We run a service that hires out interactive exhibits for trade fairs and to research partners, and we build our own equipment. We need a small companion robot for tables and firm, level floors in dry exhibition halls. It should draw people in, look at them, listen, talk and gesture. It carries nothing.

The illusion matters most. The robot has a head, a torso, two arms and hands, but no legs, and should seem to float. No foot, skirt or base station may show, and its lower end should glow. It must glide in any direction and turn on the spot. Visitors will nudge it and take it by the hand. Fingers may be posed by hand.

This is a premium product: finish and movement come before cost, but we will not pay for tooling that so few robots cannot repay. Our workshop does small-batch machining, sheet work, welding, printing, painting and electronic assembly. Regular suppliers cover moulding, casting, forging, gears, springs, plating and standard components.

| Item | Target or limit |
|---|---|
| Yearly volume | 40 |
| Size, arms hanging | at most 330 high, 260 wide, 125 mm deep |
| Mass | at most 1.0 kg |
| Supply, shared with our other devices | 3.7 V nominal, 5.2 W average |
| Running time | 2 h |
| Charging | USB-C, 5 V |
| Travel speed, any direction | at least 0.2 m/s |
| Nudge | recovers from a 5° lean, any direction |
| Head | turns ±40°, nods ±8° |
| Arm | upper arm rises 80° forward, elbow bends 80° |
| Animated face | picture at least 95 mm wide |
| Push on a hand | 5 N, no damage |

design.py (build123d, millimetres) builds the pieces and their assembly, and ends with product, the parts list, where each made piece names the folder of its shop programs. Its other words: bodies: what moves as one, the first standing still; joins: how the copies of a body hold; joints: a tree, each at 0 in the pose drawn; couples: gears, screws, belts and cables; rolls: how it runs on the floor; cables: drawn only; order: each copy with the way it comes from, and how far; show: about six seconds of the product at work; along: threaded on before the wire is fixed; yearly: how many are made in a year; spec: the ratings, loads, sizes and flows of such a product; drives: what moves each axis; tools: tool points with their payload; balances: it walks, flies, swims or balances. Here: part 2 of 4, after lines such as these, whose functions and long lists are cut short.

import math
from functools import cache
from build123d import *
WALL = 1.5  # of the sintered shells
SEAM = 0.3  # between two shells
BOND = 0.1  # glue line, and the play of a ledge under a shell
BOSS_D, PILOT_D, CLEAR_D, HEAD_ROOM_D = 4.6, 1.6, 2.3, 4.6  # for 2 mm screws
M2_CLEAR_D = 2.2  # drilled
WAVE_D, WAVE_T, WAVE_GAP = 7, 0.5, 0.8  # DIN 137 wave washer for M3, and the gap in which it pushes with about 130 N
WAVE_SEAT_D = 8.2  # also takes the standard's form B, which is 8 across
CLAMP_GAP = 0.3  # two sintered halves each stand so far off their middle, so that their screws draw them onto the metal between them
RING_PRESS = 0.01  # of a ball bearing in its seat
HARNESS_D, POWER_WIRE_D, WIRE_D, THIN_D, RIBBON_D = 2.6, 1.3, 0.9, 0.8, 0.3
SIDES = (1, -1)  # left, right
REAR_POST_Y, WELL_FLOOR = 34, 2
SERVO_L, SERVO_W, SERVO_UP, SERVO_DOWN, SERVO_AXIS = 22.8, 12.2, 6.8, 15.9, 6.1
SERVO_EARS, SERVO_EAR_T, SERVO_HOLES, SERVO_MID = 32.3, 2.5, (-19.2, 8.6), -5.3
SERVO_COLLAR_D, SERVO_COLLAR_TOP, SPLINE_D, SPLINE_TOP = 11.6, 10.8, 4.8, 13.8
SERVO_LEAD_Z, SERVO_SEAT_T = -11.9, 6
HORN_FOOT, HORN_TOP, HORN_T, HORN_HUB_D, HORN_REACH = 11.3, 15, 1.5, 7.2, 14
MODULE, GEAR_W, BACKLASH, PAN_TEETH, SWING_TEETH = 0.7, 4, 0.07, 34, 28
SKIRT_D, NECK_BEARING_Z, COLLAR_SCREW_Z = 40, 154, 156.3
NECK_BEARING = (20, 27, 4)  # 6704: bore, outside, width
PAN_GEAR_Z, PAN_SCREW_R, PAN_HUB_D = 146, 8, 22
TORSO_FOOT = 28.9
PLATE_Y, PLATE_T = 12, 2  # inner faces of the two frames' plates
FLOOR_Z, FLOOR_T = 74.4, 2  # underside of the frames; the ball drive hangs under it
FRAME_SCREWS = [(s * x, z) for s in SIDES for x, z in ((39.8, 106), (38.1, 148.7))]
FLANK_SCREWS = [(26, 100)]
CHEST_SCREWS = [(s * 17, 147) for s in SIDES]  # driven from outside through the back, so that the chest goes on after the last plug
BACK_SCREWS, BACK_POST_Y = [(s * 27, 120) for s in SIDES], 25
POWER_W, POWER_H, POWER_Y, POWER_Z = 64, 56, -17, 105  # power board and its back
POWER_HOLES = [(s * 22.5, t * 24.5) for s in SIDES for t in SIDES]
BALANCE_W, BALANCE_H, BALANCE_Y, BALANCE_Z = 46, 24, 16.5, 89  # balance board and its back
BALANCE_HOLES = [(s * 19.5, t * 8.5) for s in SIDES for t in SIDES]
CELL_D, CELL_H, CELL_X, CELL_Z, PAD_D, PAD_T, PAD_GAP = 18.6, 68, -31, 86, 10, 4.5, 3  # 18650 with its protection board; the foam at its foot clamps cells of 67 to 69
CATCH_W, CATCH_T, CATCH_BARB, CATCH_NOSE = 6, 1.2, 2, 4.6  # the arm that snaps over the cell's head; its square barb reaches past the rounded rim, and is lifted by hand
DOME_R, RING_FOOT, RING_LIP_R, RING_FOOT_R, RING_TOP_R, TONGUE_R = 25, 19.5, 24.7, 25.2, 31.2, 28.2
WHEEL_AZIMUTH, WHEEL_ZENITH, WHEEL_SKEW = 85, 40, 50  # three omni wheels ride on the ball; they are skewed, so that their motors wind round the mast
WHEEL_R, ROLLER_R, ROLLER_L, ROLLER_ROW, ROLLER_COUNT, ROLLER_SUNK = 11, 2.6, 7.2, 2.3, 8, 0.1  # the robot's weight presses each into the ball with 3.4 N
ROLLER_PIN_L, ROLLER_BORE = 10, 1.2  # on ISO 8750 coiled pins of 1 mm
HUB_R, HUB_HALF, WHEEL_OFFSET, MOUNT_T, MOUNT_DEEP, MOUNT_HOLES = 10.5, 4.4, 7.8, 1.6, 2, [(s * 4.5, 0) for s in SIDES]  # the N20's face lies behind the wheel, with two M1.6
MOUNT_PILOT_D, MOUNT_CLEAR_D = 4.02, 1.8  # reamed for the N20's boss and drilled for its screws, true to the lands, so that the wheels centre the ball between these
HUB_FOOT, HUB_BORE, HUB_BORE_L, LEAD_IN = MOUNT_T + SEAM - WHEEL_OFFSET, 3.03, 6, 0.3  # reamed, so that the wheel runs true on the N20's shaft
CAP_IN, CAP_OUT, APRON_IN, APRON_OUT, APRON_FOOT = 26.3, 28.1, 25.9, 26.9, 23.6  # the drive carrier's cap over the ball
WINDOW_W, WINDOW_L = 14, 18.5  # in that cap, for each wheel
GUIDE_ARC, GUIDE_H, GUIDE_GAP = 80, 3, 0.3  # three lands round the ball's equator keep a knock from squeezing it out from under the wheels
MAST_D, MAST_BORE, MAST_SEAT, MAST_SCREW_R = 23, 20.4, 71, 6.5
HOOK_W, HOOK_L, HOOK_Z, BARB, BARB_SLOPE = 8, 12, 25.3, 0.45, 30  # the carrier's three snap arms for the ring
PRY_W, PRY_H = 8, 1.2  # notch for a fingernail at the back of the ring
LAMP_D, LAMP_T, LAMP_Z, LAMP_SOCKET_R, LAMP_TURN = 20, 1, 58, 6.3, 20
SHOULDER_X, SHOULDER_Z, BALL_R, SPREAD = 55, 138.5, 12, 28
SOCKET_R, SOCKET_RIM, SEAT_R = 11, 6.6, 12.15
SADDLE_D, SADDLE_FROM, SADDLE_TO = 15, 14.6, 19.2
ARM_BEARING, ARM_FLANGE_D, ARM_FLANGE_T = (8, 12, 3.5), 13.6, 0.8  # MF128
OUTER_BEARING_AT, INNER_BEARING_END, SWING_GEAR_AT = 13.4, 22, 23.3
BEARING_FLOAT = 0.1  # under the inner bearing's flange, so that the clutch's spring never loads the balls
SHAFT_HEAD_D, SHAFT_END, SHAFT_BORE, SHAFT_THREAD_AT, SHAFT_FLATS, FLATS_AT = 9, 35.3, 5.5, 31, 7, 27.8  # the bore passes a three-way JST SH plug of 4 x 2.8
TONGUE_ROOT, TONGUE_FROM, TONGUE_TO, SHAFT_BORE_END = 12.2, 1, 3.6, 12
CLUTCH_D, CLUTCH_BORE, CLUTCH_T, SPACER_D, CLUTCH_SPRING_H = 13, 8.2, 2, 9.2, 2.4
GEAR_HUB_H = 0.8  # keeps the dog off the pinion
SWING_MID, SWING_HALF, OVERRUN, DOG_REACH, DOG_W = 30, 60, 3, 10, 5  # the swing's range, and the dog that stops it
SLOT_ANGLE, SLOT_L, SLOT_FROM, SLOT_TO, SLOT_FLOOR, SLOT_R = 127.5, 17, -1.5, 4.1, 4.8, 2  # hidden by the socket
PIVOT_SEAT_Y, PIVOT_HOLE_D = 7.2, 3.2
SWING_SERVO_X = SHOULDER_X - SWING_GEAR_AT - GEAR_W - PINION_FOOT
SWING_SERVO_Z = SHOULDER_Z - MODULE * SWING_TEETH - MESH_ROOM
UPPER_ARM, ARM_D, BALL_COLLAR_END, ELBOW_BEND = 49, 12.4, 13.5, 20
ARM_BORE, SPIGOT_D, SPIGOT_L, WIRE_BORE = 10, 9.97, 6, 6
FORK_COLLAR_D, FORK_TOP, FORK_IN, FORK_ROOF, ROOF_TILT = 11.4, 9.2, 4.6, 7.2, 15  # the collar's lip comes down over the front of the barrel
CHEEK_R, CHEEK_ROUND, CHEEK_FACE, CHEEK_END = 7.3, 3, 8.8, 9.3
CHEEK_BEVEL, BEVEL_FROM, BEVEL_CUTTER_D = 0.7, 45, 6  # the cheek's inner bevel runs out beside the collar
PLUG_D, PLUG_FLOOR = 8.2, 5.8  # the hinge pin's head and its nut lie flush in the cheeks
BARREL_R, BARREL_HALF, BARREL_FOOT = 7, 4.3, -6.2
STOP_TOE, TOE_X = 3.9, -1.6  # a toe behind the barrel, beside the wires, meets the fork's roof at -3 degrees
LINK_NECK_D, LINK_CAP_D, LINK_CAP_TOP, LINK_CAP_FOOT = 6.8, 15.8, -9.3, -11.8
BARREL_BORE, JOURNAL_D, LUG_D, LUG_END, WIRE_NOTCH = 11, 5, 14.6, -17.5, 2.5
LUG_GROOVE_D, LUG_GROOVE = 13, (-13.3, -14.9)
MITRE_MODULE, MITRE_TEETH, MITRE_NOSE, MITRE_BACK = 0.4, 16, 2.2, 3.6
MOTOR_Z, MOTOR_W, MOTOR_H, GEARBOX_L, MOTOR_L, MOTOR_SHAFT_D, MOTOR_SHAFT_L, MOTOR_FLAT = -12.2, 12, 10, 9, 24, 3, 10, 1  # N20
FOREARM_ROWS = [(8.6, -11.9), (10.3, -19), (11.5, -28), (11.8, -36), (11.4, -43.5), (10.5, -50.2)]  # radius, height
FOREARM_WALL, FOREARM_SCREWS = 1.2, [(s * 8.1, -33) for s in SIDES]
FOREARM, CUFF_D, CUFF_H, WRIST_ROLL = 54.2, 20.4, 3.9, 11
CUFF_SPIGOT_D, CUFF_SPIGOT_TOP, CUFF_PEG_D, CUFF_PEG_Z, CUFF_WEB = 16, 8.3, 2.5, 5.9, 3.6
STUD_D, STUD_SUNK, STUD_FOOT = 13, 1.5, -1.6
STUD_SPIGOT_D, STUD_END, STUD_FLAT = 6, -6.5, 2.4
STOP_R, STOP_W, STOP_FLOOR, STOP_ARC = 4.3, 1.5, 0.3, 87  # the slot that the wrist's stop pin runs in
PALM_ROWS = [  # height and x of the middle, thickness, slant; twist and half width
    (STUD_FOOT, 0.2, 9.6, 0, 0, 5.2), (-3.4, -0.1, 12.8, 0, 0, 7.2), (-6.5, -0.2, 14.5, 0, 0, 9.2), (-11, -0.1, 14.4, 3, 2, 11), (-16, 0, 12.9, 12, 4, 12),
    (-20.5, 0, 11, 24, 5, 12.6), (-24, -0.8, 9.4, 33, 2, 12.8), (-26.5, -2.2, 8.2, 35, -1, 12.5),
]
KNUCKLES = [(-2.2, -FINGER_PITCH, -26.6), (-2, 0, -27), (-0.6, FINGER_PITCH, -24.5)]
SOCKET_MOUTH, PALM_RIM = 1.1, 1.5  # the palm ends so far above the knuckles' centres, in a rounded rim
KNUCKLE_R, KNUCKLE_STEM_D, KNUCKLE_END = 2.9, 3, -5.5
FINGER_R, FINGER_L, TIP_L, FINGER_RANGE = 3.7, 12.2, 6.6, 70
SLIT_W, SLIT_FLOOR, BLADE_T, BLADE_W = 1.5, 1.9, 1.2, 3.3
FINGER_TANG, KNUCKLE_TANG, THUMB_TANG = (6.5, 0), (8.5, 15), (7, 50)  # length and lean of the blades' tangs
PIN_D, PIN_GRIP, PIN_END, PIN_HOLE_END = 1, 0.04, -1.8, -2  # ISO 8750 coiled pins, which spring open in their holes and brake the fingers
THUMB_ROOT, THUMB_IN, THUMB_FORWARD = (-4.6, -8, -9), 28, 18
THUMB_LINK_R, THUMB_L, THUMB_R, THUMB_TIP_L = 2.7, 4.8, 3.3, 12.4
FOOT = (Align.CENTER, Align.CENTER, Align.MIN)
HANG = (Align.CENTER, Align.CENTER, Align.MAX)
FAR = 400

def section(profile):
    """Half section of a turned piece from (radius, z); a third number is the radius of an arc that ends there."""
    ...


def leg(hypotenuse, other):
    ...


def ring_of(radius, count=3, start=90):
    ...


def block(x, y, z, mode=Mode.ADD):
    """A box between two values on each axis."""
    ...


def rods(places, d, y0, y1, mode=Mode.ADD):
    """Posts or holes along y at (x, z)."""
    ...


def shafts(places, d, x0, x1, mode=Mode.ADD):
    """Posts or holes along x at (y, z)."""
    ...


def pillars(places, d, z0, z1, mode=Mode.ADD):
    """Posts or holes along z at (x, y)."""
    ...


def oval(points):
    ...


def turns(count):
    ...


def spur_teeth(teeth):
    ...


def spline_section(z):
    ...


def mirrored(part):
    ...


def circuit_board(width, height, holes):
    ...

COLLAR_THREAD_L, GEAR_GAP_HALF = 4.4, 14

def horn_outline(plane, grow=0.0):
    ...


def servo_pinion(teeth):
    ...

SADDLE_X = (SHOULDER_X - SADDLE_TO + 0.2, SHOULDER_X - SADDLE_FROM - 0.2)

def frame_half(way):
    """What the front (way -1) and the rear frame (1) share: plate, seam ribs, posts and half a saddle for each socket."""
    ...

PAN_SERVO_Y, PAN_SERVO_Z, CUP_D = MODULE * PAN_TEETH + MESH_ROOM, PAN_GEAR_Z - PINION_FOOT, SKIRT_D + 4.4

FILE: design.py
def make_rear_frame():
    """The torso's chassis: cup for the neck, seats for three servos, hoops for the cell, and a floor that stands on the ball drive."""
    outer, cell, cell_top, cell_head = PLATE_Y + PLATE_T, CELL_D / 2 + SEAM, CELL_Z + CELL_D / 2, CELL_X + CELL_H
    board_holes = [(x, BALANCE_Z + z) for x, z in BALANCE_HOLES]
    window = (SERVO_MID - SERVO_L / 2 - 0.25, SERVO_MID + SERVO_L / 2 + 0.25)
    seat = (SERVO_HOLES[0] - 2.6, SERVO_HOLES[1] + 2.6)
    with BuildPart() as frame:
        add(frame_half(1))
        pillars([(0, 0)], CUP_D, NECK_BEARING_Z - 2, COLLAR_SCREW_Z + 2.2)
        for s in SIDES:
            block((s * 18, s * 26), (-4, outer), (NECK_BEARING_Z - 2.8, NECK_BEARING_Z - 0.5))
            block((s * 18, s * (SADDLE_X[0] + 3)), (CLAMP_GAP, PLATE_Y), (SHOULDER_Z + 11.3, NECK_BEARING_Z - 0.5))  # ties the cup to the saddle
            block((s * 18, s * CUP_D / 2), (-3, 3), (NECK_BEARING_Z - 2, COLLAR_SCREW_Z + 2.2))
        pillars([(0, 0)], SKIRT_D + 0.2, NECK_BEARING_Z, FAR, Mode.SUBTRACT)
        pillars([(0, 0)], NECK_BEARING[1] - 1.4, PAN_GEAR_Z - 3, FAR, Mode.SUBTRACT)
        block((-GEAR_GAP_HALF, GEAR_GAP_HALF), (6, 30), (PAN_GEAR_Z - 3, FAR), Mode.SUBTRACT)  # the pan gears mesh here
        shafts([(0, COLLAR_SCREW_Z)], CLEAR_D, -30, 30, Mode.SUBTRACT)
        block(seat, (outer, PAN_SERVO_Y + SERVO_W / 2), (PAN_SERVO_Z - SERVO_SEAT_T, PAN_SERVO_Z))
        block(window, (PAN_SERVO_Y - SERVO_W / 2 - 0.25, 40), (100, PAN_SERVO_Z), Mode.SUBTRACT)
        pillars([(x, PAN_SERVO_Y) for x in SERVO_HOLES], PILOT_D, PAN_SERVO_Z - SERVO_SEAT_T, PAN_SERVO_Z, Mode.SUBTRACT)
        for s in SIDES:
            wall = (s * (SWING_SERVO_X - SERVO_SEAT_T), s * SWING_SERVO_X)
            block(wall, (-3, PLATE_Y), [SWING_SERVO_Z + z for z in seat])
            block(wall, (-10, SERVO_W / 2 + 0.25), [SWING_SERVO_Z + z for z in window], Mode.SUBTRACT)
            shafts([(0, SWING_SERVO_Z + SERVO_HOLES[1])], 4.2, s * 30, s * 45, Mode.SUBTRACT)  # for the driver
        shafts([(0, SWING_SERVO_Z + z) for z in SERVO_HOLES], PILOT_D, -20, 20, Mode.SUBTRACT)
        block((-SWING_SERVO_X, SWING_SERVO_X), (-PLATE_Y + SEAM, PLATE_Y), (FLOOR_Z, FLOOR_Z + FLOOR_T))
        for s in SIDES:
            block((s * (SWING_SERVO_X - SERVO_SEAT_T), s * SWING_SERVO_X), (-PLATE_Y + SEAM, PLATE_Y), (FLOOR_Z, SWING_SERVO_Z + seat[0] + 0.6))
        with BuildSketch(Plane.YZ.offset(CELL_X - PAD_GAP)):  # the wall behind the cell's pad
            with Locations((PLATE_Y / 2, CELL_Z)):
                SlotCenterToCenter(PLATE_Y, PAD_D + 2)
            with Locations((PLATE_Y, CELL_Z)):
                Rectangle(20, 20, align=(Align.MIN, Align.CENTER), mode=Mode.SUBTRACT)
        extrude(amount=-PLATE_T)
        shafts([(0, CELL_Z)], 2 * cell, -SWING_SERVO_X, SWING_SERVO_X, Mode.SUBTRACT)
        with BuildSketch(Plane.XZ):  # the cell's catch
            under, over = cell_top + SEAM, cell_top + SEAM + CATCH_T
            Polygon((SWING_SERVO_X, under), (cell_head, under), (cell_head, cell_top - CATCH_BARB), (cell_head + 0.6, cell_top - CATCH_BARB), (cell_head + CATCH_NOSE, under), (cell_head + CATCH_NOSE, over), (SWING_SERVO_X, over), align=None)
        extrude(amount=CATCH_W / 2, both=True)
        revolve(section([(3, MAST_SEAT), (MAST_BORE / 2 - 0.6, MAST_SEAT), (MAST_BORE / 2 - BOND, MAST_SEAT + 0.5), (MAST_BORE / 2 - BOND, FLOOR_Z), (3, FLOOR_Z)]), Axis.Z)  # spigot for the mast
        pillars(ring_of(MAST_SCREW_R), PILOT_D, MAST_SEAT, FLOOR_Z + FLOOR_T, Mode.SUBTRACT)
        rods(board_holes, BOSS_D, outer, BALANCE_Y)
        rods(board_holes, PILOT_D, PLATE_Y, BALANCE_Y, Mode.SUBTRACT)
        rods(BACK_SCREWS, BOSS_D + 0.6, outer, BACK_POST_Y)
        rods(BACK_SCREWS, PILOT_D, BACK_POST_Y - 7, BACK_POST_Y, Mode.SUBTRACT)
        rods(FRAME_SCREWS, PILOT_D, 0, 7, Mode.SUBTRACT)
        rods([(s * x, z) for s in SIDES for x, z in FLANK_SCREWS], CLEAR_D, PLATE_Y, outer, Mode.SUBTRACT)
        rods(CHEST_SCREWS, CLEAR_D, PLATE_Y, outer, Mode.SUBTRACT)
    return frame.part


def make_power_board():
    return circuit_board(POWER_W, POWER_H, POWER_HOLES)


def make_balance_board():
    return circuit_board(BALANCE_W, BALANCE_H, BALANCE_HOLES)


def make_cell_pad():
    with BuildPart() as pad:
        Cylinder(PAD_D / 2, PAD_T, align=FOOT)
    return pad.part


# ======== Ball drive
ROLLER_ORBIT, BARB_DROP = WHEEL_R - ROLLER_R, math.tan(math.radians(BARB_SLOPE))
WHEEL_REACH = ROLLER_ORBIT + leg(DOME_R + ROLLER_R - ROLLER_SUNK, ROLLER_ROW)
WHEELS = [
    Pos(0, 0, DOME_R) * Rot(0, 0, WHEEL_AZIMUTH + 120 * k) * Rot(0, WHEEL_ZENITH, 0) * Pos(0, 0, WHEEL_REACH) * Rot(0, 0, -WHEEL_SKEW) * Rot(0, 90, 0) * Rot(0, 0, 90) for k in range(3)
]
ROLLERS = [Rot(0, 0, 360 * k / ROLLER_COUNT - 90) * Pos(ROLLER_ORBIT, 0, (-1) ** k * ROLLER_ROW) * Rot(90, 0, 0) for k in range(ROLLER_COUNT)]
ROLLER_END_R = leg(WHEEL_R, ROLLER_L / 2) - ROLLER_ORBIT
ROLLER_OUTSIDE = [(ROLLER_END_R, -ROLLER_L / 2), (ROLLER_R, 0, -WHEEL_R), (ROLLER_END_R, ROLLER_L / 2, -WHEEL_R)]


def make_wheel_roller():
    """A barrel on the wheel's own circle, so that the two rows make one round tread."""
    with BuildPart() as roller:
        revolve(section([ROLLER_OUTSIDE[0], ROLLER_OUTSIDE[2], (ROLLER_BORE / 2, ROLLER_L / 2), (ROLLER_BORE / 2, -ROLLER_L / 2)]), Axis.Z)
    return roller.part


def reamed(d, mouth, end):
    """Half section of a bore with a lead-in."""
    return section([(0, mouth), (d / 2 + LEAD_IN, mouth), (d / 2, mouth + LEAD_IN), (d / 2, end), (0, end)])


def make_wheel_hub():
    foot, room, length = HUB_FOOT, ROLLER_R + 0.25, ROLLER_L + SEAM
    waist = room - ROLLER_ROW + 0.05  # a groove between the two rows, where the ball comes nearest
    half = [(ROLLER_ORBIT - 1, waist), (HUB_R - 0.25, waist), (HUB_R, ROLLER_ROW), (HUB_R, HUB_HALF), (0, HUB_HALF)]
    with BuildPart() as hub:
        revolve(section([(r, -z) for r, z in half[::-1]] + half), Axis.Z)
        pillars([(0, 0)], MOTOR_SHAFT_D + 2, foot, 0)
        with Locations(*ROLLERS):
            Cylinder(room, length, mode=Mode.SUBTRACT)
            Box(2 * room, 2 * room, length, align=(Align.MIN, Align.CENTER, Align.CENTER), mode=Mode.SUBTRACT)
            Cylinder((PIN_D - 0.03) / 2, ROLLER_PIN_L, mode=Mode.SUBTRACT)  # drilled to size
            with Locations((-PIN_D, 0, ROLLER_PIN_L / 2)):  # drill and pin go in square here
                Box(4 * PIN_D, 2 * PIN_D, 2, align=(Align.MIN, Align.CENTER, Align.MIN), mode=Mode.SUBTRACT)
        with BuildSketch(Plane.XY.offset(foot + HUB_BORE_L)):  # the end of the bore keys the N20's D shaft
            Circle((MOTOR_SHAFT_D + SEAM) / 2)
            with Locations((0, MOTOR_FLAT + BOND)):
                Rectangle(5, 5, align=(Align.CENTER, Align.MIN), mode=Mode.SUBTRACT)
        extrude(amount=MOTOR_SHAFT_L - WHEEL_OFFSET - foot - HUB_BORE_L, mode=Mode.SUBTRACT)
        revolve(reamed(HUB_BORE, foot, foot + HUB_BORE_L), Axis.Z, mode=Mode.SUBTRACT)
        pillars([(0, 0)], 1.5, 0, HUB_HALF, Mode.SUBTRACT)
    return hub.part


def make_drive_carrier():
    """A cap over the ball, with a cradle for each wheel's motor, and a mast that holds the lamp and carries the torso."""
    face, half, apron = -WHEEL_OFFSET, MOTOR_W / 2 + SEAM, [(APRON_IN, APRON_FOOT), (APRON_OUT, APRON_FOOT)]
    inside = [(0, APRON_FOOT), apron[0], (APRON_IN, DOME_R + leg(CAP_IN, APRON_IN)), (0, DOME_R + CAP_IN, -CAP_IN)]
    seat, middle = DOME_R + GUIDE_GAP, (APRON_IN + APRON_OUT) / 2
    guide = section([(middle, APRON_FOOT), (middle, DOME_R + GUIDE_H), (leg(seat, GUIDE_H), DOME_R + GUIDE_H), (leg(seat, APRON_FOOT - DOME_R), APRON_FOOT, seat)])
    with BuildPart() as cradle:
        block((-half - WALL, half + WALL), (-16, MOTOR_H / 2 - 1), (face - GEARBOX_L, face + MOUNT_T))
    with BuildPart() as room:
        block((-half, half), (-MOTOR_H / 2 - SEAM, MOTOR_H), (face - 20, face))
        revolve(reamed(MOUNT_PILOT_D, face, 0), Axis.Z)
        pillars(MOUNT_HOLES, MOUNT_CLEAR_D - 0.03, face, face + MOUNT_T)  # drilled to size
        pillars([(0, 0)], 2 * WHEEL_R + 1, face + MOUNT_T, 14)  # the wheel reaches the ball here
        with BuildSketch(Plane.XZ.offset(WHEEL_REACH - CAP_OUT)):  # the window's edge is cut square
            with Locations((0, face + MOUNT_T)):
                RectangleRounded(WINDOW_W, WINDOW_L, WINDOW_W / 2 - 1, align=(Align.CENTER, Align.MIN))
        extrude(amount=6)
    with BuildPart() as barb:
        revolve(section([apron[1], (APRON_OUT + BOND + BARB, HOOK_Z - 0.7), (APRON_OUT + BOND + BARB, HOOK_Z - BARB * BARB_DROP), (APRON_OUT, HOOK_Z + BOND * BARB_DROP)]), Axis.Z)
        block((0, FAR), (-HOOK_W / 2, HOOK_W / 2), (0, FAR), Mode.INTERSECT)
    with BuildPart() as carrier:
        revolve(section([(0, APRON_FOOT), apron[1], (APRON_OUT, DOME_R + leg(CAP_OUT, APRON_OUT)), (0, DOME_R + CAP_OUT, -CAP_OUT)]), Axis.Z)
        pillars([(0, 0)], MAST_D, DOME_R, MAST_SEAT + 1.5)
        add([cradle.part.moved(place) for place in WHEELS])
        add([room.part.moved(place) for place in WHEELS], mode=Mode.SUBTRACT)
        revolve(section(inside), Axis.Z, mode=Mode.SUBTRACT)
        pillars([(0, 0)], MAST_BORE, DOME_R, MAST_SEAT - WELL_FLOOR, Mode.SUBTRACT)
        pillars([(0, 0)], MAST_BORE, MAST_SEAT, FLOOR_Z, Mode.SUBTRACT)
        pillars(ring_of(MAST_SCREW_R), CLEAR_D, LAMP_Z, MAST_SEAT, Mode.SUBTRACT)
        pillars([(0, 0)], BOSS_D, LAMP_Z, MAST_SEAT)
        pillars([(0, 0)], PILOT_D, LAMP_Z, LAMP_Z + 7, Mode.SUBTRACT)
        with Locations(Rot(0, 0, LAMP_TURN) * Pos(0, -MAST_D / 2, LAMP_Z - 0.5)):  # for the lamp's plug
            Box(6, 6, 4.5, align=HANG, mode=Mode.SUBTRACT)
        for turn in (WHEEL_AZIMUTH + 60 + 120 * k for k in range(3)):
            revolve(guide.rotate(Axis.Z, turn + 60 - GUIDE_ARC / 2), Axis.Z, GUIDE_ARC)
            add(barb.part.rotate(Axis.Z, turn))
            with Locations(*[Rot(0, 0, turn) * Pos(APRON_IN, s * (HOOK_W / 2 + 0.4), APRON_FOOT) for s in SIDES]):
                Box(10, 0.8, HOOK_L, align=FOOT, mode=Mode.SUBTRACT)
    return carrier.part


def make_lower_ring():
    """Its lip keeps the ball in when the robot is lifted; 10 to 20 N at the notch take it off, to clean the ball."""
    top, neck, groove, seat = TORSO_FOOT - SEAM, APRON_OUT + BOND, APRON_OUT + 2 * BOND + BARB, APRON_FOOT - BOND
    with BuildPart() as ring:
        revolve(section([  # inside: rebate for the panels' tongues, and groove for the carrier's barbs
            (RING_LIP_R, RING_FOOT), (RING_FOOT_R, RING_FOOT), (RING_FOOT_R + 1.3, RING_FOOT + 1.1, -2.3), (RING_TOP_R, top, -60), (TONGUE_R + BOND, top),
            (TONGUE_R + BOND, top - 2.3), (neck + 0.4, top - 2.3), (neck, top - 2.8), (neck, HOOK_Z), (groove, HOOK_Z - (groove - neck) * BARB_DROP), (groove, HOOK_Z - 0.8), (neck, seat),
            (APRON_IN - SEAM, seat), (RING_LIP_R, RING_FOOT + 0.3, 12),
        ]), Axis.Z)
        block((-PRY_W / 2, PRY_W / 2), (TONGUE_R + 1.2, FAR), (top - PRY_H, top), Mode.SUBTRACT)
    return ring.part


def make_lamp_board():
    return washer(LAMP_D, M2_CLEAR_D, LAMP_T)


# ======== Shoulder
SOCKET_END, SOCKET_STEP = INNER_BEARING_END - ARM_FLANGE_T - BEARING_FLOAT, OUTER_BEARING_AT + ARM_FLANGE_T
SOCKET_CUP_BORE, SOCKET_BORE = ARM_FLANGE_D + 0.4, ARM_BEARING[1] - RING_PRESS
SOCKET_OUTSIDE = [
    (SOCKET_R, SOCKET_RIM), (SOCKET_R, 10.4), (9, SADDLE_FROM), (SADDLE_D / 2, SADDLE_FROM), (SADDLE_D / 2, SADDLE_TO), (9, SADDLE_TO), (9, SOCKET_END),
]
SOCKET_INSIDE = [  # seat of the ball, then of two MF128 bearings
    (SOCKET_BORE / 2, SOCKET_END), (SOCKET_BORE / 2, SOCKET_STEP), (SOCKET_CUP_BORE / 2, SOCKET_STEP),
    (SOCKET_CUP_BORE / 2, leg(SEAT_R, SOCKET_CUP_BORE / 2)), (leg(SEAT_R, SOCKET_RIM), SOCKET_RIM, SEAT_R),
]


def make_shoulder_socket():
    with BuildPart() as socket:
        revolve(section(SOCKET_OUTSIDE + SOCKET_INSIDE), Axis.Z)
    return socket.part


SHAFT_OUTSIDE = [
    (0, -SHAFT_HEAD_D / 2), (SHAFT_HEAD_D / 2, 0, -SHAFT_HEAD_D / 2), (SHAFT_HEAD_D / 2, OUTER_BEARING_AT), (ARM_BEARING[0] / 2, OUTER_BEARING_AT),
    (ARM_BEARING[0] / 2, SHAFT_END - 0.4), (ARM_BEARING[0] / 2 - 0.4, SHAFT_END),
]
SHAFT_MOUTH = [(SHAFT_BORE / 2 + 0.3, SHAFT_END), (SHAFT_BORE / 2, SHAFT_END - 0.3)]


def make_shoulder_shaft():
    """Hollow for the elbow's leads and their plugs; M8 x 0.75 for the clutch nut; its tongue reaches the ball's centre."""
    with BuildPart() as shaft:
        revolve(section(SHAFT_OUTSIDE + SHAFT_MOUTH + [(SHAFT_BORE / 2, SHAFT_BORE_END), (0, SHAFT_BORE_END - SHAFT_BORE * 0.3)]), Axis.Z)
        block((-5, 5), (-5, TONGUE_FROM), (-5, TONGUE_ROOT), Mode.SUBTRACT)
        block((-5, 5), (TONGUE_TO, 5), (-5, TONGUE_ROOT), Mode.SUBTRACT)
        rods([(0, 0)], 3, 0, 5, Mode.SUBTRACT)  # M3
        for s in SIDES:  # these key the clutch washer
            block((-5, 5), (s * SHAFT_FLATS / 2, s * 5), (FLATS_AT, SHAFT_END), Mode.SUBTRACT)
    return shaft.part


def washer(outside, bore, thick):
    with BuildPart() as ring:
        Cylinder(outside / 2, thick, align=FOOT)
        Cylinder(bore / 2, thick, align=FOOT, mode=Mode.SUBTRACT)
    return ring.part


SPACER_L, SLIP_BORE = INNER_BEARING_END - OUTER_BEARING_AT - 2 * ARM_BEARING[2], ARM_BEARING[0] + 0.05
PLATE_H = SWING_GEAR_AT - INNER_BEARING_END
CLUTCH_PLATE_OUTSIDE = [(SPACER_D / 2, 0), (SPACER_D / 2, 0.4), (CLUTCH_D / 2, 0.4), (CLUTCH_D / 2, PLATE_H)]


def make_bearing_spacer():
    return washer(SPACER_D, SLIP_BORE, SPACER_L)


def make_clutch_plate():
    with BuildPart() as plate:
        revolve(section(CLUTCH_PLATE_OUTSIDE + [(SLIP_BORE / 2, PLATE_H), (SLIP_BORE / 2, 0)]), Axis.Z)
    return plate.part


WASHER_FLATS = SHAFT_FLATS + 0.15


def make_clutch_washer():
    """Keyed to the shaft. Its dog ends the swing, so that a forced arm can't wind up its wires. Run to both ends, the servo slips the clutch back to its zero."""
    with BuildPart() as plate:
        with BuildSketch():
            Circle(CLUTCH_D / 2)
            with Locations(Rot(0, 0, -SWING_MID) * Pos(-DOG_REACH / 2, 0)):
                SlotCenterToCenter(DOG_REACH, DOG_W)
        extrude(amount=CLUTCH_T / 2, both=True)
        with BuildSketch():
            Circle(CLUTCH_BORE / 2)
            Rectangle(CLUTCH_D, WASHER_FLATS, mode=Mode.INTERSECT)
        extrude(amount=CLUTCH_T, both=True, mode=Mode.SUBTRACT)
    return plate.part


def make_shoulder_gear():
    """Free on the shaft, and driven by friction on both faces: 40 N gives 0.09 to 0.13 N m on dry acetal."""
    with BuildPart() as gear:
        extrude(spur_teeth(SWING_TEETH), amount=GEAR_W)
        pillars([(0, 0)], CLUTCH_D, GEAR_W, GEAR_W + GEAR_HUB_H)
        pillars([(0, 0)], SLIP_BORE, 0, GEAR_W + GEAR_HUB_H, Mode.SUBTRACT)
    return gear.part


def make_shoulder_pinion():
    return servo_pinion(SWING_TEETH)


BALL_SPIGOT_END, BALL_COLLAR_R = -BALL_COLLAR_END - SPIGOT_L, ARM_D / 2 - 0.1
BALL_OUTSIDE = [
    (SPIGOT_D / 2 - 0.4, BALL_SPIGOT_END), (SPIGOT_D / 2, BALL_SPIGOT_END + 0.4), (SPIGOT_D / 2, -BALL_COLLAR_END), (BALL_COLLAR_R - 0.25, -BALL_COLLAR_END),
    (BALL_COLLAR_R, -BALL_COLLAR_END + 0.25), (BALL_COLLAR_R, -leg(BALL_R, BALL_COLLAR_R)), (BALL_R, 0, -BALL_R), (0, BALL_R, -BALL_R),
]
BALL_BORE_END, BALL_KEY_Z = -4, -BALL_COLLAR_END - SPIGOT_L / 2

@cache
def make_left_shoulder_ball():
    with BuildPart() as ball:
        revolve(section(BALL_OUTSIDE + [(0, BALL_BORE_END + WIRE_BORE * 0.3), (WIRE_BORE / 2, BALL_BORE_END), (WIRE_BORE / 2, BALL_SPIGOT_END)]), Axis.Z)
        with BuildSketch(Plane.XY.rotated((0, SLOT_ANGLE - 180, 0)).offset(-SLOT_FLOOR)):
            with Locations((0, (SLOT_FROM + SLOT_TO) / 2)):
                RectangleRounded(SLOT_L, SLOT_TO - SLOT_FROM, SLOT_R)
        extrude(amount=20, mode=Mode.SUBTRACT)
        rods([(0, 0)], PIVOT_HOLE_D, 0, BALL_R, Mode.SUBTRACT)  # pivot screw from behind
        rods([(0, 0)], WAVE_SEAT_D, PIVOT_SEAT_Y, BALL_R, Mode.SUBTRACT)
        rods([(0, BALL_KEY_Z)], 2, 0, ARM_D, Mode.SUBTRACT)  # M2
    return ball.part


def make_right_shoulder_ball():
    return mirrored(make_left_shoulder_ball())


# ======== Upper arm and elbow
ARM_L = UPPER_ARM - BALL_COLLAR_END - FORK_TOP
ARM_OUTSIDE = [(ARM_D / 2 - 0.25, 0), (ARM_D / 2, 0.25), (ARM_D / 2, ARM_L - 0.25), (ARM_D / 2 - 0.25, ARM_L)]
ARM_KEYS = (SPIGOT_L / 2, ARM_L - SPIGOT_L / 2)


def make_upper_arm():
    with BuildPart() as tube:
        revolve(section(ARM_OUTSIDE + [(ARM_BORE / 2, ARM_L), (ARM_BORE / 2, 0)]), Axis.Z)
        rods([(0, z) for z in ARM_KEYS], 2, 0, ARM_D, Mode.SUBTRACT)  # plain holes: a set screw in each spigot stands in them as a pin
    return tube.part


FORK_SPIGOT_END, FORK_KEY_Z, PLUG_SEAT_D = FORK_TOP + SPIGOT_L, FORK_TOP + SPIGOT_L / 2, PLUG_D + 0.1
FORK_OUTSIDE = [(FORK_COLLAR_D / 2, 0), (FORK_COLLAR_D / 2, FORK_TOP), (SPIGOT_D / 2, FORK_TOP), (SPIGOT_D / 2, FORK_SPIGOT_END - 0.4), (SPIGOT_D / 2 - 0.4, FORK_SPIGOT_END)]
BEVEL_FOOT = FORK_IN - 0.1
BEVEL_PATH_R = CHEEK_R - CHEEK_BEVEL - 0.1 + BEVEL_CUTTER_D / 2
CHEEKS = [Rot(0, 0, turn) * Rot(0, -90, 0) for turn in (0, 180)]  # each lies along z, with the collar toward +x


def make_elbow_fork():
    low, high = BEVEL_CUTTER_D / 2, BEVEL_CUTTER_D / 4
    with BuildPart() as cheek:
        revolve(section([(0, FORK_IN), (CHEEK_R, FORK_IN), (CHEEK_R, CHEEK_FACE - CHEEK_ROUND), (CHEEK_R - CHEEK_ROUND, CHEEK_FACE, -CHEEK_ROUND), (0, CHEEK_FACE)]), Axis.Z)
    with BuildPart() as bevel:
        revolve(section([(BEVEL_PATH_R - low, BEVEL_FOOT), (BEVEL_PATH_R, BEVEL_FOOT), (BEVEL_PATH_R - high, BEVEL_FOOT + low - high)]).rotate(Axis.Z, BEVEL_FROM), Axis.Z, 360 - 2 * BEVEL_FROM)
    with BuildPart() as fork:
        revolve(section(FORK_OUTSIDE + [(WIRE_BORE / 2, FORK_SPIGOT_END), (WIRE_BORE / 2, 0)]), Axis.Z)
        with Locations(Rot(ROOF_TILT, 0, 0) * Pos(0, 0, FORK_ROOF)):  # the wires leave at the back, where the roof rises
            Box(2 * FORK_IN, 30, 20, align=HANG, mode=Mode.SUBTRACT)
        add([cheek.part.moved(place) for place in CHEEKS])
        add([bevel.part.moved(place) for place in CHEEKS], mode=Mode.SUBTRACT)
        with Locations(*[place * Rot(0, 0, s * BEVEL_FROM) * Pos(BEVEL_PATH_R, 0, BEVEL_FOOT) * Rot(0, 0, 180) for place in CHEEKS for s in SIDES]):
            Cone(low, high, low - high, align=FOOT, mode=Mode.SUBTRACT)
        for s in SIDES:
            shafts([(0, 0)], PLUG_SEAT_D, s * PLUG_FLOOR, s * CHEEK_END, Mode.SUBTRACT)
        shafts([(0, 0)], JOURNAL_D, -10, 0, Mode.SUBTRACT)
        shafts([(0, 0)], MOTOR_SHAFT_D, 0, 10, Mode.SUBTRACT)
        rods([(0, FORK_KEY_Z)], 2, 0, ARM_D, Mode.SUBTRACT)  # M2
    return fork.part


LINK_OUTSIDE = [
    (LUG_D / 2 - 0.4, LUG_END), (LUG_D / 2, LUG_END + 0.4), (LUG_D / 2, LUG_GROOVE[1]), (LUG_GROOVE_D / 2, LUG_GROOVE[1]), (LUG_GROOVE_D / 2, LUG_GROOVE[0]),
    (LUG_D / 2, LUG_GROOVE[0]), (LUG_D / 2, LINK_CAP_FOOT), (LINK_CAP_D / 2, LINK_CAP_FOOT), (LINK_CAP_D / 2, LINK_CAP_TOP - 1.3),
    (LINK_CAP_D / 2 - 1.3, LINK_CAP_TOP, -1.3), (LINK_NECK_D / 2, LINK_CAP_TOP), (LINK_NECK_D / 2, BARREL_FOOT),
]
BOSS_ROOM_D, BOSS_ROOM_TOP = 4.2, MOTOR_Z + 1.1
LINK_BORE, BARREL_HEEL, MOTOR_SLOT, NOTCH_Y = MOTOR_SHAFT_D + 0.05, LINK_NECK_D / 2 + 0.15, MOTOR_H + 0.1, MOTOR_H / 2 + 1
TOE_TURN = math.degrees(math.atan(STOP_TOE / BARREL_R))
TOE = [ring_of(r, 1, 90 + ROOF_TILT - k * TOE_TURN)[0] for k, r in enumerate((BARREL_R, math.hypot(BARREL_R, STOP_TOE), BARREL_R))]


def make_elbow_link():
    with BuildPart() as link:
        with BuildSketch(Plane.YZ):
            Circle(BARREL_R)
            Rectangle(2 * BARREL_HEEL, -BARREL_FOOT, align=(Align.CENTER, Align.MAX))
            with Locations((0, BARREL_FOOT)):
                Rectangle(20, 5, align=(Align.CENTER, Align.MAX), mode=Mode.SUBTRACT)
        extrude(amount=BARREL_HALF, both=True)
        with BuildSketch(Plane.YZ.offset(-BARREL_HALF)):
            Polygon((0, 0), *TOE[::-1], align=None)
        extrude(amount=BARREL_HALF + TOE_X)
        revolve(section(LINK_OUTSIDE + [(0, BARREL_FOOT), (0, LUG_END)]), Axis.Z)
        shafts([(0, 0)], BARREL_BORE, -10, 10, Mode.SUBTRACT)  # the mitre gears run in here
        pillars([(0, 0)], LINK_BORE, LUG_END, 0, Mode.SUBTRACT)  # greased; it takes the gear's side load off the motor
        pillars([(0, 0)], BOSS_ROOM_D, LUG_END, BOSS_ROOM_TOP, Mode.SUBTRACT)
        block((-10, 10), (-MOTOR_SLOT / 2, MOTOR_SLOT / 2), (LUG_END, MOTOR_Z), Mode.SUBTRACT)  # keys the N20's gearbox
        with BuildSketch(Plane.XY.offset(LUG_END)):  # way for the wires
            with Locations((0, NOTCH_Y)):
                SlotCenterPoint((0, 3), (0, 0), WIRE_NOTCH)
        extrude(amount=LINK_CAP_TOP - LUG_END, mode=Mode.SUBTRACT)
    return link.part


BUSH_END, BUSH_IN, BUSH_BORE = FORK_IN - 0.05, MITRE_BACK + 0.1, JOURNAL_D + 0.05
BUSH_R = BARREL_BORE / 2 + 0.02  # pressed in, so that the two bushes shut the gears in before the fork goes on
BUSH_OUTSIDE = [(BUSH_R - 0.1, BUSH_IN), (BUSH_R, BUSH_IN + 0.1), (BUSH_R, BARREL_HALF), (BUSH_R + 0.4, BARREL_HALF), (BUSH_R + 0.4, BUSH_END)]  # its rim stays deep in the seam


def make_elbow_bush():
    with BuildPart() as bush:
        revolve(section(BUSH_OUTSIDE + [(BUSH_BORE / 2, BUSH_END), (BUSH_BORE / 2, BUSH_IN)]), Axis.Z)
    return bush.part


PLUG_FOOT, CLUTCH_SEAT, PIN_STEP, PIN_TIP = PLUG_FLOOR + 0.2, PLUG_FLOOR + WAVE_GAP, PLUG_FLOOR + 0.4, CHEEK_END - 0.1
PLUG_DOME = [(PLUG_D / 2, CHEEK_FACE), (1, CHEEK_END, -16)]
ELBOW_PIN_OUTSIDE = [  # M2 end, seat of the mitre gear, shoulder, journal
    (0, -PIN_TIP), (0.75, -PIN_TIP), (1, -PIN_TIP + 0.25), (1, -PIN_STEP), (MOTOR_SHAFT_D / 2 - 0.02, -PIN_STEP), (MOTOR_SHAFT_D / 2 - 0.02, -MITRE_NOSE),
    (1.9, -MITRE_NOSE), (1.9, BUSH_IN - 0.1), (JOURNAL_D / 2 - 0.02, BUSH_IN + 0.1), (JOURNAL_D / 2 - 0.02, PLUG_FOOT), (PLUG_D / 2 - 0.3, PLUG_FOOT), (PLUG_D / 2, PLUG_FOOT + 0.3),
] + PLUG_DOME + [(0, CHEEK_END)]
RELIEF_D, RELIEF_W = 1.45, 0.9  # behind the thread
SPANNER_R, SPANNER_D, SPANNER_FLOOR = 2.6, 1.2, 7.8


def make_elbow_pin():
    """Its head is the crown of one cheek. A flat keys the fixed mitre gear to it."""
    with BuildPart() as pin:
        revolve(section(ELBOW_PIN_OUTSIDE), Axis.Z)
        add(washer(3, RELIEF_D, RELIEF_W).moved(Pos(0, 0, -PIN_STEP - RELIEF_W)), mode=Mode.SUBTRACT)
        block((-5, 5), (MOTOR_FLAT, 5), (-PIN_STEP, -MITRE_NOSE), Mode.SUBTRACT)
    return pin.part


def make_elbow_cap():
    """The crown of the other cheek, and the nut of the elbow's clutch: its wave washer draws the fixed gear against the fork. A pin spanner sets it to slip at 0.1 N m."""
    with BuildPart() as cap:
        revolve(section(PLUG_DOME + [(1, CLUTCH_SEAT), (PLUG_D / 2, CLUTCH_SEAT)]), Axis.Z)
        pillars([(s * SPANNER_R, 0) for s in SIDES], SPANNER_D, SPANNER_FLOOR, CHEEK_END, Mode.SUBTRACT)
    return cap.part


# ======== Forearm
def forearm_body(inset=0.0):
    rows = [(r - inset, z) for r, z in FOREARM_ROWS]
    with BuildPart() as body:
        with BuildSketch(Plane.XZ):
            with BuildLine():
                Spline(*rows)
                Polyline(rows[-1], (0, rows[-1][1]), (0, rows[0][1]), rows[0])
            make_face()
        revolve(axis=Axis.Z)
    return body.part


FOREARM_SCREW_Y = 2


def forearm_half(way):
    """The front (way -1) or rear half (1); the two clamp the link and the cuff, and stand clear of the motor."""
    cuff_top, can_end = -FOREARM + CUFF_SPIGOT_TOP, MOTOR_Z - MOTOR_L - SEAM
    with BuildPart() as room:
        add(forearm_body(FOREARM_WALL))
        block((-20, 20), (-20, 20), (LUG_END, cuff_top), Mode.INTERSECT)
        block((-20, 20), (-20, 20), (can_end - 1.2, can_end + 6), Mode.SUBTRACT)
    with BuildPart() as half:
        add(forearm_body())
        add(room.part, mode=Mode.SUBTRACT)
        top, lug, groove = FOREARM_ROWS[0][1], LUG_D / 2, LUG_GROOVE_D / 2 + SEAM
        revolve(section([
            (0, top), (lug, top), (lug, LUG_GROOVE[0] - 0.2), (groove, LUG_GROOVE[0] - 0.2), (groove, LUG_GROOVE[1] + 0.2), (lug, LUG_GROOVE[1] + 0.2), (lug, LUG_END - 1), (0, LUG_END - 1),
        ]), Axis.Z, mode=Mode.SUBTRACT)
        block((-MOTOR_W / 2 - 0.2, MOTOR_W / 2 + 0.2), (-MOTOR_H / 2 - 0.2, MOTOR_H / 2 + 0.2), (top, can_end), Mode.SUBTRACT)
        block((-5, 5), (-3, 3), (can_end, can_end - 2), Mode.SUBTRACT)
        pillars([(0, 0)], CUFF_SPIGOT_D, -FOREARM, cuff_top + 1, Mode.SUBTRACT)
        rods([(0, CUFF_PEG_Z - FOREARM)], CUFF_PEG_D - SEAM, way * (CUFF_SPIGOT_D / 2 - 2), way * (CUFF_SPIGOT_D / 2 + 1))
        block((-20, 20), (way * CLAMP_GAP / 2, -way * 20), (0, -FAR), Mode.SUBTRACT)
        if way > 0:
            block((-WIRE_NOTCH / 2, WIRE_NOTCH / 2), (0, MOTOR_H / 2 + 2.2), (top, can_end - 2), Mode.SUBTRACT)
            block((-WIRE_NOTCH, WIRE_NOTCH), (MOTOR_H / 2 + WIRE_D, MOTOR_H / 2 + 2.3), (can_end + 2, can_end + 6))  # holds the leads against the motor, as their strain relief
            rods(FOREARM_SCREWS, 3.3, FOREARM_SCREW_Y, 20, Mode.SUBTRACT)
            rods(FOREARM_SCREWS, 1.8, 0, 20, Mode.SUBTRACT)
        else:
            rods(FOREARM_SCREWS, 1.25, 0, -5, Mode.SUBTRACT)
    return half.part


def make_forearm_front():
    return forearm_half(-1)


def make_forearm_rear():
    return forearm_half(1)


CUFF_OUTSIDE = [
    (CUFF_D / 2 - 1.2, 0), (CUFF_D / 2, 1.2, -1.2), (CUFF_D / 2, CUFF_H - 0.3), (CUFF_D / 2 - 0.3, CUFF_H), (CUFF_SPIGOT_D / 2, CUFF_H),
    (CUFF_SPIGOT_D / 2, CUFF_SPIGOT_TOP - 0.4), (CUFF_SPIGOT_D / 2 - 0.4, CUFF_SPIGOT_TOP),
]
CUFF_POCKET_D, CUFF_HOLE_D = 10, 3.1
CUFF_RECESS = [(STUD_D / 2 + 0.03, STUD_SUNK), (STUD_D / 2 + 0.03, 0.4), (STUD_D / 2 + 0.43, 0)]


def make_wrist_cuff():
    with BuildPart() as cuff:
        revolve(section(CUFF_OUTSIDE + [(CUFF_POCKET_D / 2, CUFF_SPIGOT_TOP), (CUFF_POCKET_D / 2, CUFF_WEB), (CUFF_HOLE_D / 2, CUFF_WEB), (CUFF_HOLE_D / 2, STUD_SUNK)] + CUFF_RECESS), Axis.Z)
        rods([(0, CUFF_PEG_Z)], CUFF_PEG_D, -10, 10, Mode.SUBTRACT)  # for the pegs of the forearm's halves
        pillars([(0, -STOP_R)], PIN_D, STUD_SUNK, CUFF_WEB, Mode.SUBTRACT)
    return cuff.part


STUD_OUTSIDE = [
    (STUD_SPIGOT_D / 2 - 0.4, STUD_END), (STUD_SPIGOT_D / 2, STUD_END + 0.4), (STUD_SPIGOT_D / 2, STUD_FOOT), (STUD_D / 2 - 1.5, STUD_FOOT),
    (STUD_D / 2, STUD_FOOT + 1.5, -1.5), (STUD_D / 2, STUD_SUNK - 0.4), (STUD_D / 2 - 0.4, STUD_SUNK),
]


def make_wrist_stud():
    with BuildPart() as stud:
        revolve(section(STUD_OUTSIDE + [(1.5, STUD_SUNK), (1.5, STUD_END)]), Axis.Z)  # M3
        block((-5, 5), (STUD_FLAT, 5), (STUD_END, STUD_FOOT), Mode.SUBTRACT)
        with BuildSketch(Plane.XY.offset(STOP_FLOOR)):
            SlotArc(Edge.make_circle(STOP_R, start_angle=270 - STOP_ARC, end_angle=270 + STOP_ARC), STOP_W)
        extrude(amount=STUD_SUNK, dir=(0, 0, 1), mode=Mode.SUBTRACT)
    return stud.part


# ======== Hand
def knuckle_place(side, finger):
    x, y, z = KNUCKLES[finger]
    return Pos(side * x, y, z)


def thumb_place(side):
    x, y, z = THUMB_ROOT
    return Pos(side * x, y, z) * Rot(-THUMB_FORWARD, 0, 0) * Rot(0, side * THUMB_IN, 0)


def tang(length, lean, grow=0.0):
    with BuildSketch() as strip:
        with Locations(Rot(0, 0, -lean)):
            Rectangle(BLADE_W + 2 * grow, length + 2 * grow, align=(Align.CENTER, Align.MIN))
    return strip.sketch


def blade(length, lean):
    """What a slit ball is pinned to. The slit's floor stops on its heel and toe, and its tang is bonded in the link before."""
    half, floor = BLADE_W / 2, SLIT_FLOOR - 0.08
    turned = lambda x, y, bend: tuple(Vector(x, y).rotate(Axis.Z, -bend))[:2]
    with BuildPart() as plate:
        with BuildSketch():
            Polygon(
                turned(-half, -floor, FINGER_RANGE), turned(-0.5, -floor, FINGER_RANGE), turned(0, -half, FINGER_RANGE / 2), (0.5, -floor), (half, -floor),
                (half, half), turned(-half, 0, FINGER_RANGE), align=None,
            )
            add(tang(length, lean))
            Circle(PIN_D / 2, mode=Mode.SUBTRACT)
        extrude(amount=BLADE_T / 2, both=True)
    return plate.part


def make_finger_blade():
    return blade(*FINGER_TANG)


def make_knuckle_blade():
    return blade(*KNUCKLE_TANG)


def make_thumb_blade():
    return blade(*THUMB_TANG)


UPRIGHT, HANGING = Rot(90, 0, 0), Rot(-90, 0, 0)


def tang_slot(size, place):
    with BuildPart() as slot:
        extrude(tang(*size, BOND * 1.2), amount=BLADE_T / 2 + BOND, both=True)
    return slot.part.moved(place)


@cache
def make_left_palm():
    sections = []
    for z, x, thick, slant, twist, half in PALM_ROWS:  # oval at the wrist, and flat with round sides at the knuckles
        points = [(math.copysign(thick / 2, -math.sin(t)) * math.sqrt(1 - abs(math.cos(t)) ** (2.2 - z / 10)), half * math.cos(t), 0) for t in turns(24)]
        sections.append(oval(points).moved(Pos(x, 0, z) * Rot(0, slant, 0) * Rot(0, 0, -twist)))
    mouth = Plane(Rot(0, FINGER_RANGE / 2, 0) * Location(Plane.YZ))  # the knuckles lie on an arch that faces the middle of the fingers' range
    first, middle, last = (Vector(tuple(mouth.to_local_coords(Vector(centre)))[:2]) + (0, SOCKET_MOUTH) for centre in KNUCKLES)
    arch = Edge.make_three_point_arc(first, middle, last)
    with BuildPart() as outline:
        with BuildSketch(mouth):
            with Locations(arch.arc_center):
                Circle(arch.radius)
                Rectangle(2 * arch.radius, 2 * arch.radius, align=(Align.CENTER, Align.MIN))
        extrude(amount=30, both=True)
    with BuildPart() as scoop:  # the thumb's socket
        Sphere(THUMB_LINK_R + 0.8)
        with BuildSketch(Plane.XZ):
            Polygon((0, 0), (0, -20), (-20, -20), (-20, -20 / math.tan(math.radians(FINGER_RANGE))), align=None)
        extrude(amount=THUMB_R + 0.2, both=True)
        for bend in (0, FINGER_RANGE):
            Cylinder(THUMB_R + SEAM, 20, align=HANG, rotation=(0, bend, 0))
        rods([(0, 0)], PIN_D + 0.5, 0, 30)  # its pin is pushed in from behind
    with BuildPart() as palm:
        add(Solid.make_loft(sections))
        add(outline.part, mode=Mode.INTERSECT)
        fillet(palm.faces().filter_by(GeomType.CYLINDER)[0].edges(), PALM_RIM)
        with Locations(*KNUCKLES):  # a round socket for each knuckle
            Sphere(KNUCKLE_R + SEAM, rotation=(0, FINGER_RANGE / 2, 0), mode=Mode.SUBTRACT)
        add(scoop.part.moved(thumb_place(1)), mode=Mode.SUBTRACT)
        add([tang_slot(KNUCKLE_TANG, knuckle_place(1, k) * UPRIGHT) for k in range(3)] + [tang_slot(THUMB_TANG, thumb_place(1) * UPRIGHT)], mode=Mode.SUBTRACT)
        with BuildSketch(Plane.XY.offset(STUD_FOOT)):  # for the wrist stud
            Circle(STUD_SPIGOT_D / 2 + BOND)
            with Locations((0, STUD_FLAT + BOND)):
                Rectangle(10, 5, align=(Align.CENTER, Align.MIN), mode=Mode.SUBTRACT)
        extrude(amount=STUD_END - STUD_FOOT - 0.3, mode=Mode.SUBTRACT)
    return palm.part


def make_right_palm():
    return mirrored(make_left_palm())


KNUCKLE_OUTSIDE = [
    (0, KNUCKLE_END), (KNUCKLE_STEM_D / 2 - 0.3, KNUCKLE_END), (KNUCKLE_STEM_D / 2, KNUCKLE_END + 0.3), (KNUCKLE_STEM_D / 2, -leg(KNUCKLE_R, KNUCKLE_STEM_D / 2)),
    (KNUCKLE_R, 0, -KNUCKLE_R), (0, KNUCKLE_R, -KNUCKLE_R),
]


def make_knuckle():
    with BuildPart() as knuckle:
        revolve(section(KNUCKLE_OUTSIDE), Axis.Z)
        block((-5, 5), (-SLIT_W / 2, SLIT_W / 2), (-SLIT_FLOOR, 5), Mode.SUBTRACT)
        rods([(0, 0)], PIN_D, PIN_HOLE_END, 5, Mode.SUBTRACT)  # blind, from behind
    return knuckle.part


def make_finger_segment():
    top, rim, seat, hole = -2.3, -FINGER_L + 3.1, FINGER_R + 0.15, KNUCKLE_STEM_D / 2 + BOND
    with BuildPart() as segment:
        revolve(section([
            (0, KNUCKLE_END), (hole, KNUCKLE_END), (hole, top - 0.4), (hole + 0.5, top), (FINGER_R - 0.9, top), (FINGER_R - 0.1, top - 0.8, 0.8),
            (FINGER_R - 0.1, rim + 1, 30), (FINGER_R - 0.6, rim, 1.3), (leg(seat, rim + FINGER_L), rim), (0, seat - FINGER_L, -seat),
        ]), Axis.Z)
        add(tang_slot(FINGER_TANG, Pos(0, 0, -FINGER_L) * UPRIGHT), mode=Mode.SUBTRACT)
    return segment.part


def make_finger_tip():
    with BuildPart() as tip:
        revolve(section([(0, FINGER_R), (FINGER_R, 0, FINGER_R), (2.85, -TIP_L + 2, 14), (0, -TIP_L, 3.03)]), Axis.Z)
        block((-5, 5), (-SLIT_W / 2, SLIT_W / 2), (-SLIT_FLOOR, 5), Mode.SUBTRACT)
        rods([(0, 0)], PIN_D, PIN_END - 0.7, 5, Mode.SUBTRACT)  # blind, from behind
    return tip.part


THUMB_LINK_OUTSIDE = [(0, -THUMB_L - THUMB_LINK_R), (THUMB_LINK_R, -THUMB_L, -THUMB_LINK_R), (THUMB_LINK_R, 0), (0, THUMB_LINK_R, -THUMB_LINK_R)]


def make_thumb_link():
    with BuildPart() as link:
        revolve(section(THUMB_LINK_OUTSIDE), Axis.Z)
        block((-5, 5), (-SLIT_W / 2, SLIT_W / 2), (-SLIT_FLOOR, 5), Mode.SUBTRACT)
        block((-5, 5), (-SLIT_W / 2, SLIT_W / 2), (SLIT_FLOOR - THUMB_L, -20), Mode.SUBTRACT)
        rods([(0, 0), (0, -THUMB_L)], PIN_D, PIN_HOLE_END, 5, Mode.SUBTRACT)  # blind, from behind
    return link.part


def make_thumb_tip():
    seat, rim = THUMB_LINK_R + 0.2, -2.3
    with BuildPart() as tip:
        revolve(section([
            (0, -seat), (leg(seat, rim), rim, -seat), (THUMB_R - 1, rim), (THUMB_R - 0.2, rim - 0.8, 0.8), (THUMB_R - 0.35, -THUMB_TIP_L + 2.5, 30), (0, -THUMB_TIP_L, 3),
        ]), Axis.Z)
        add(tang_slot(FINGER_TANG, HANGING), mode=Mode.SUBTRACT)
    return tip.part


# ======== Bought parts
def make_servo_case():
    with BuildPart() as case:
        block((SERVO_AXIS - SERVO_L, SERVO_AXIS), (-SERVO_W / 2, SERVO_W / 2), (-SERVO_DOWN, SERVO_UP))
        fillet(case.edges().filter_by(Axis.Z), 0.6)
        with BuildSketch():
            with Locations((SERVO_MID, 0)):
                RectangleRounded(SERVO_EARS, SERVO_W, 1)
        extrude(amount=SERVO_EAR_T)
        pillars([(x, 0) for x in SERVO_HOLES], 2.1, 0, SERVO_EAR_T, Mode.SUBTRACT)
        pillars([(0, 0)], SERVO_COLLAR_D, SERVO_UP, SERVO_COLLAR_TOP)
        pillars([(-6.6, 0)], 5.6, SERVO_UP, SERVO_COLLAR_TOP)
        pillars([(0, 0)], SPLINE_D + BOND, SERVO_COLLAR_TOP - 2, SERVO_COLLAR_TOP, Mode.SUBTRACT)
        block((SERVO_AXIS - 1.5, SERVO_AXIS), (-2, 2), (SERVO_LEAD_Z - 0.9, SERVO_LEAD_Z + 0.9), Mode.SUBTRACT)  # the lead comes out here
    return case.part


def make_servo_output():
    with BuildPart() as output:
        pillars([(0, 0)], SPLINE_D, SERVO_COLLAR_TOP - 2, SERVO_COLLAR_TOP)
        extrude(spline_section(SERVO_COLLAR_TOP), amount=SPLINE_TOP - SERVO_COLLAR_TOP)
        pillars([(0, 0)], 2, SPLINE_TOP - 4.5, SPLINE_TOP, Mode.SUBTRACT)
    return output.part


def make_servo_horn():
    with BuildPart() as horn:
        extrude(horn_outline(Plane.XY.offset(HORN_TOP)), amount=-HORN_T)
        pillars([(0, 0)], HORN_HUB_D, HORN_FOOT, HORN_TOP)
        extrude(spline_section(HORN_FOOT), amount=SPLINE_TOP - HORN_FOOT, mode=Mode.SUBTRACT)
        pillars([(0, 0), (0, HORN_REACH)], 2.2, HORN_FOOT, HORN_TOP, Mode.SUBTRACT)
    return horn.part


def make_gear_motor():
    with BuildPart() as motor:
        Box(MOTOR_W, MOTOR_H, GEARBOX_L, align=HANG)
        pillars([(0, 0)], 4, 0, 0.8)
        pillars([(0, 0)], MOTOR_SHAFT_D + 0.06, -4.5, 0.8, Mode.SUBTRACT)
        pillars(MOUNT_HOLES, 1.6, -MOUNT_DEEP, 0, Mode.SUBTRACT)
        with BuildSketch(Plane.XY.offset(-GEARBOX_L)):
            Circle(MOTOR_W / 2)
            Rectangle(MOTOR_W + 1, MOTOR_H, mode=Mode.INTERSECT)
        extrude(amount=GEARBOX_L - MOTOR_L)
        pillars([(0, 0)], 5, -MOTOR_L - 1, -MOTOR_L)
        for s in SIDES:
            block((s * 3.8, s * 4.2), (-0.9, 0.9), (-MOTOR_L - 3, -MOTOR_L))
        block((-MOTOR_W / 2, MOTOR_W / 2), (-MOTOR_H / 2, MOTOR_H / 2), (-MOTOR_L - 3, -MOTOR_L - 2))  # the encoder's board
        pillars([(0, 0)], 1, -MOTOR_L - 6, -MOTOR_L - 2)
        pillars([(0, 0)], 7.6, -MOTOR_L - 8, -MOTOR_L - 5)  # its magnet
    return motor.part


def make_gear_motor_shaft():
    with BuildPart() as shaft:
        pillars([(0, 0)], MOTOR_SHAFT_D, -4.5, MOTOR_SHAFT_L)
        block((-2, 2), (MOTOR_FLAT, 2), (1, MOTOR_SHAFT_L), Mode.SUBTRACT)
    return shaft.part


def make_mitre_gear():
    """The apex of its pitch cone is the origin."""
    pitch, slant = MITRE_MODULE * MITRE_TEETH / 2, math.sqrt(0.5)
    tip, root = MITRE_MODULE * slant, 1.25 * MITRE_MODULE * slant
    inner_tip = MITRE_NOSE + 0.05
    half = lambda height: math.pi * MITRE_MODULE / 4 + 0.04 + height * math.tan(math.radians(20)) + 0.35 * max(height, 0) ** 2
    gap = [Vector(pitch + h * slant, s * half(h), pitch - h * slant) for s in SIDES for h in (-1.25 * MITRE_MODULE, 0, 1.3 * MITRE_MODULE)[::s]]
    cutter = Solid.make_loft([Wire.make_polygon([p * f for p in gap]) for f in (0.55, 1.15)], ruled=True)
    with BuildPart() as gear:
        revolve(section([
            (0, MITRE_NOSE), (inner_tip * (pitch + tip) / (pitch - tip) - 0.05, MITRE_NOSE), (pitch + tip, pitch - tip), (pitch - root - 0.05, MITRE_BACK),
            (JOURNAL_D / 2 - 0.02, MITRE_BACK), (JOURNAL_D / 2 - 0.02, FORK_IN), (0, FORK_IN),
        ]), Axis.Z)
        add([cutter.rotate(Axis.Z, 360 * (k + 0.5) / MITRE_TEETH) for k in range(MITRE_TEETH)], mode=Mode.SUBTRACT)
        with BuildSketch():
            Circle(MOTOR_SHAFT_D / 2 + 0.015)
            with Locations((0, MOTOR_FLAT + 0.015)):
                Rectangle(4, 2, align=(Align.CENTER, Align.MIN), mode=Mode.SUBTRACT)
        extrude(amount=FORK_IN, mode=Mode.SUBTRACT)
    return gear.part


NECK_RACE_D, ARM_RACE_D = 22.6, 9.4


def make_neck_bearing_inner():
    return washer(NECK_RACE_D, NECK_BEARING[0], NECK_BEARING[2])


def make_neck_bearing_outer():
    with BuildPart() as ring:
        add(washer(NECK_BEARING[1], NECK_RACE_D + 2, NECK_BEARING[2]))
        add(washer(NECK_RACE_D + 3, NECK_RACE_D + 0.1, NECK_BEARING[2] - 0.6).moved(Pos(0, 0, 0.3)))
    return ring.part


def make_arm_bearing_inner():
    return washer(ARM_RACE_D, ARM_BEARING[0], ARM_BEARING[2])


def make_arm_bearing_outer():
    with BuildPart() as ring:
        add(washer(ARM_BEARING[1], ARM_RACE_D + 1.3, ARM_BEARING[2]))
        add(washer(ARM_FLANGE_D, ARM_RACE_D + 1.3, ARM_FLANGE_T))
        add(washer(ARM_RACE_D + 2, ARM_RACE_D + 0.1, ARM_BEARING[2] - 0.4).moved(Pos(0, 0, 0.2)))
    return ring.part


def flanged_bush(bore, outside, length, flange, thick):
    foot, r = thick - length, outside / 2
    with BuildPart() as bush:
        revolve(section([(bore / 2, foot), (r - 0.3, foot), (r, foot + 0.5), (r, 0), (flange / 2, 0), (flange / 2, thick), (bore / 2 + 0.3, thick), (bore / 2, thick - 0.3)]), Axis.Z)
    return bush.part


def make_clutch_spring():
    return washer(12, 8.5, CLUTCH_SPRING_H)


def hexagon_nut(flats, thread, height):
    with BuildPart() as nut:
        with BuildSketch():
            RegularPolygon(flats / 2, 6, major_radius=False)
            Circle(thread / 2, mode=Mode.SUBTRACT)
        extrude(amount=height)
    return nut.part


def pan_screw(d, length, head_d, head_h, point=0.0):
    """A pan head with a cross recess; thread-forming screws have a point."""
    lead = point or 0.24
    with BuildPart() as screw:
        revolve(section([
            (0, -length), (0.2 if point else d / 2 - lead, -length), (d / 2, lead - length), (d / 2, 0), (head_d / 2, 0), (head_d / 2, head_h / 2),
            (head_d * 0.32, head_h, -head_h * 0.7), (0, head_h),
        ]), Axis.Z)
        with Locations((0, 0, head_h)):
            for turn in (0, 90):
                Box(d, d / 4, head_h * 0.6, align=HANG, rotation=(0, 0, turn), mode=Mode.SUBTRACT)
    return screw.part


def make_button_screw():
    with BuildPart() as screw:
        revolve(section([(0, -8), (1.15, -8), (1.5, -7.65), (1.5, 0), (2.85, 0), (2.85, 0.25), (1.2, 1.65, -3), (0, 1.65)]), Axis.Z)
        with BuildSketch(Plane.XY.offset(1.65)):
            RegularPolygon(1, 6, major_radius=False)
        extrude(amount=-1.05, mode=Mode.SUBTRACT)
    return screw.part


def make_set_screw():
    with BuildPart() as screw:
        revolve(section([(0, -3), (0.75, -3), (1, -2.75), (1, 0), (0, 0)]), Axis.Z)
        with BuildSketch():
            RegularPolygon(0.45, 6, major_radius=False)
        extrude(amount=-1.2, mode=Mode.SUBTRACT)
    return screw.part
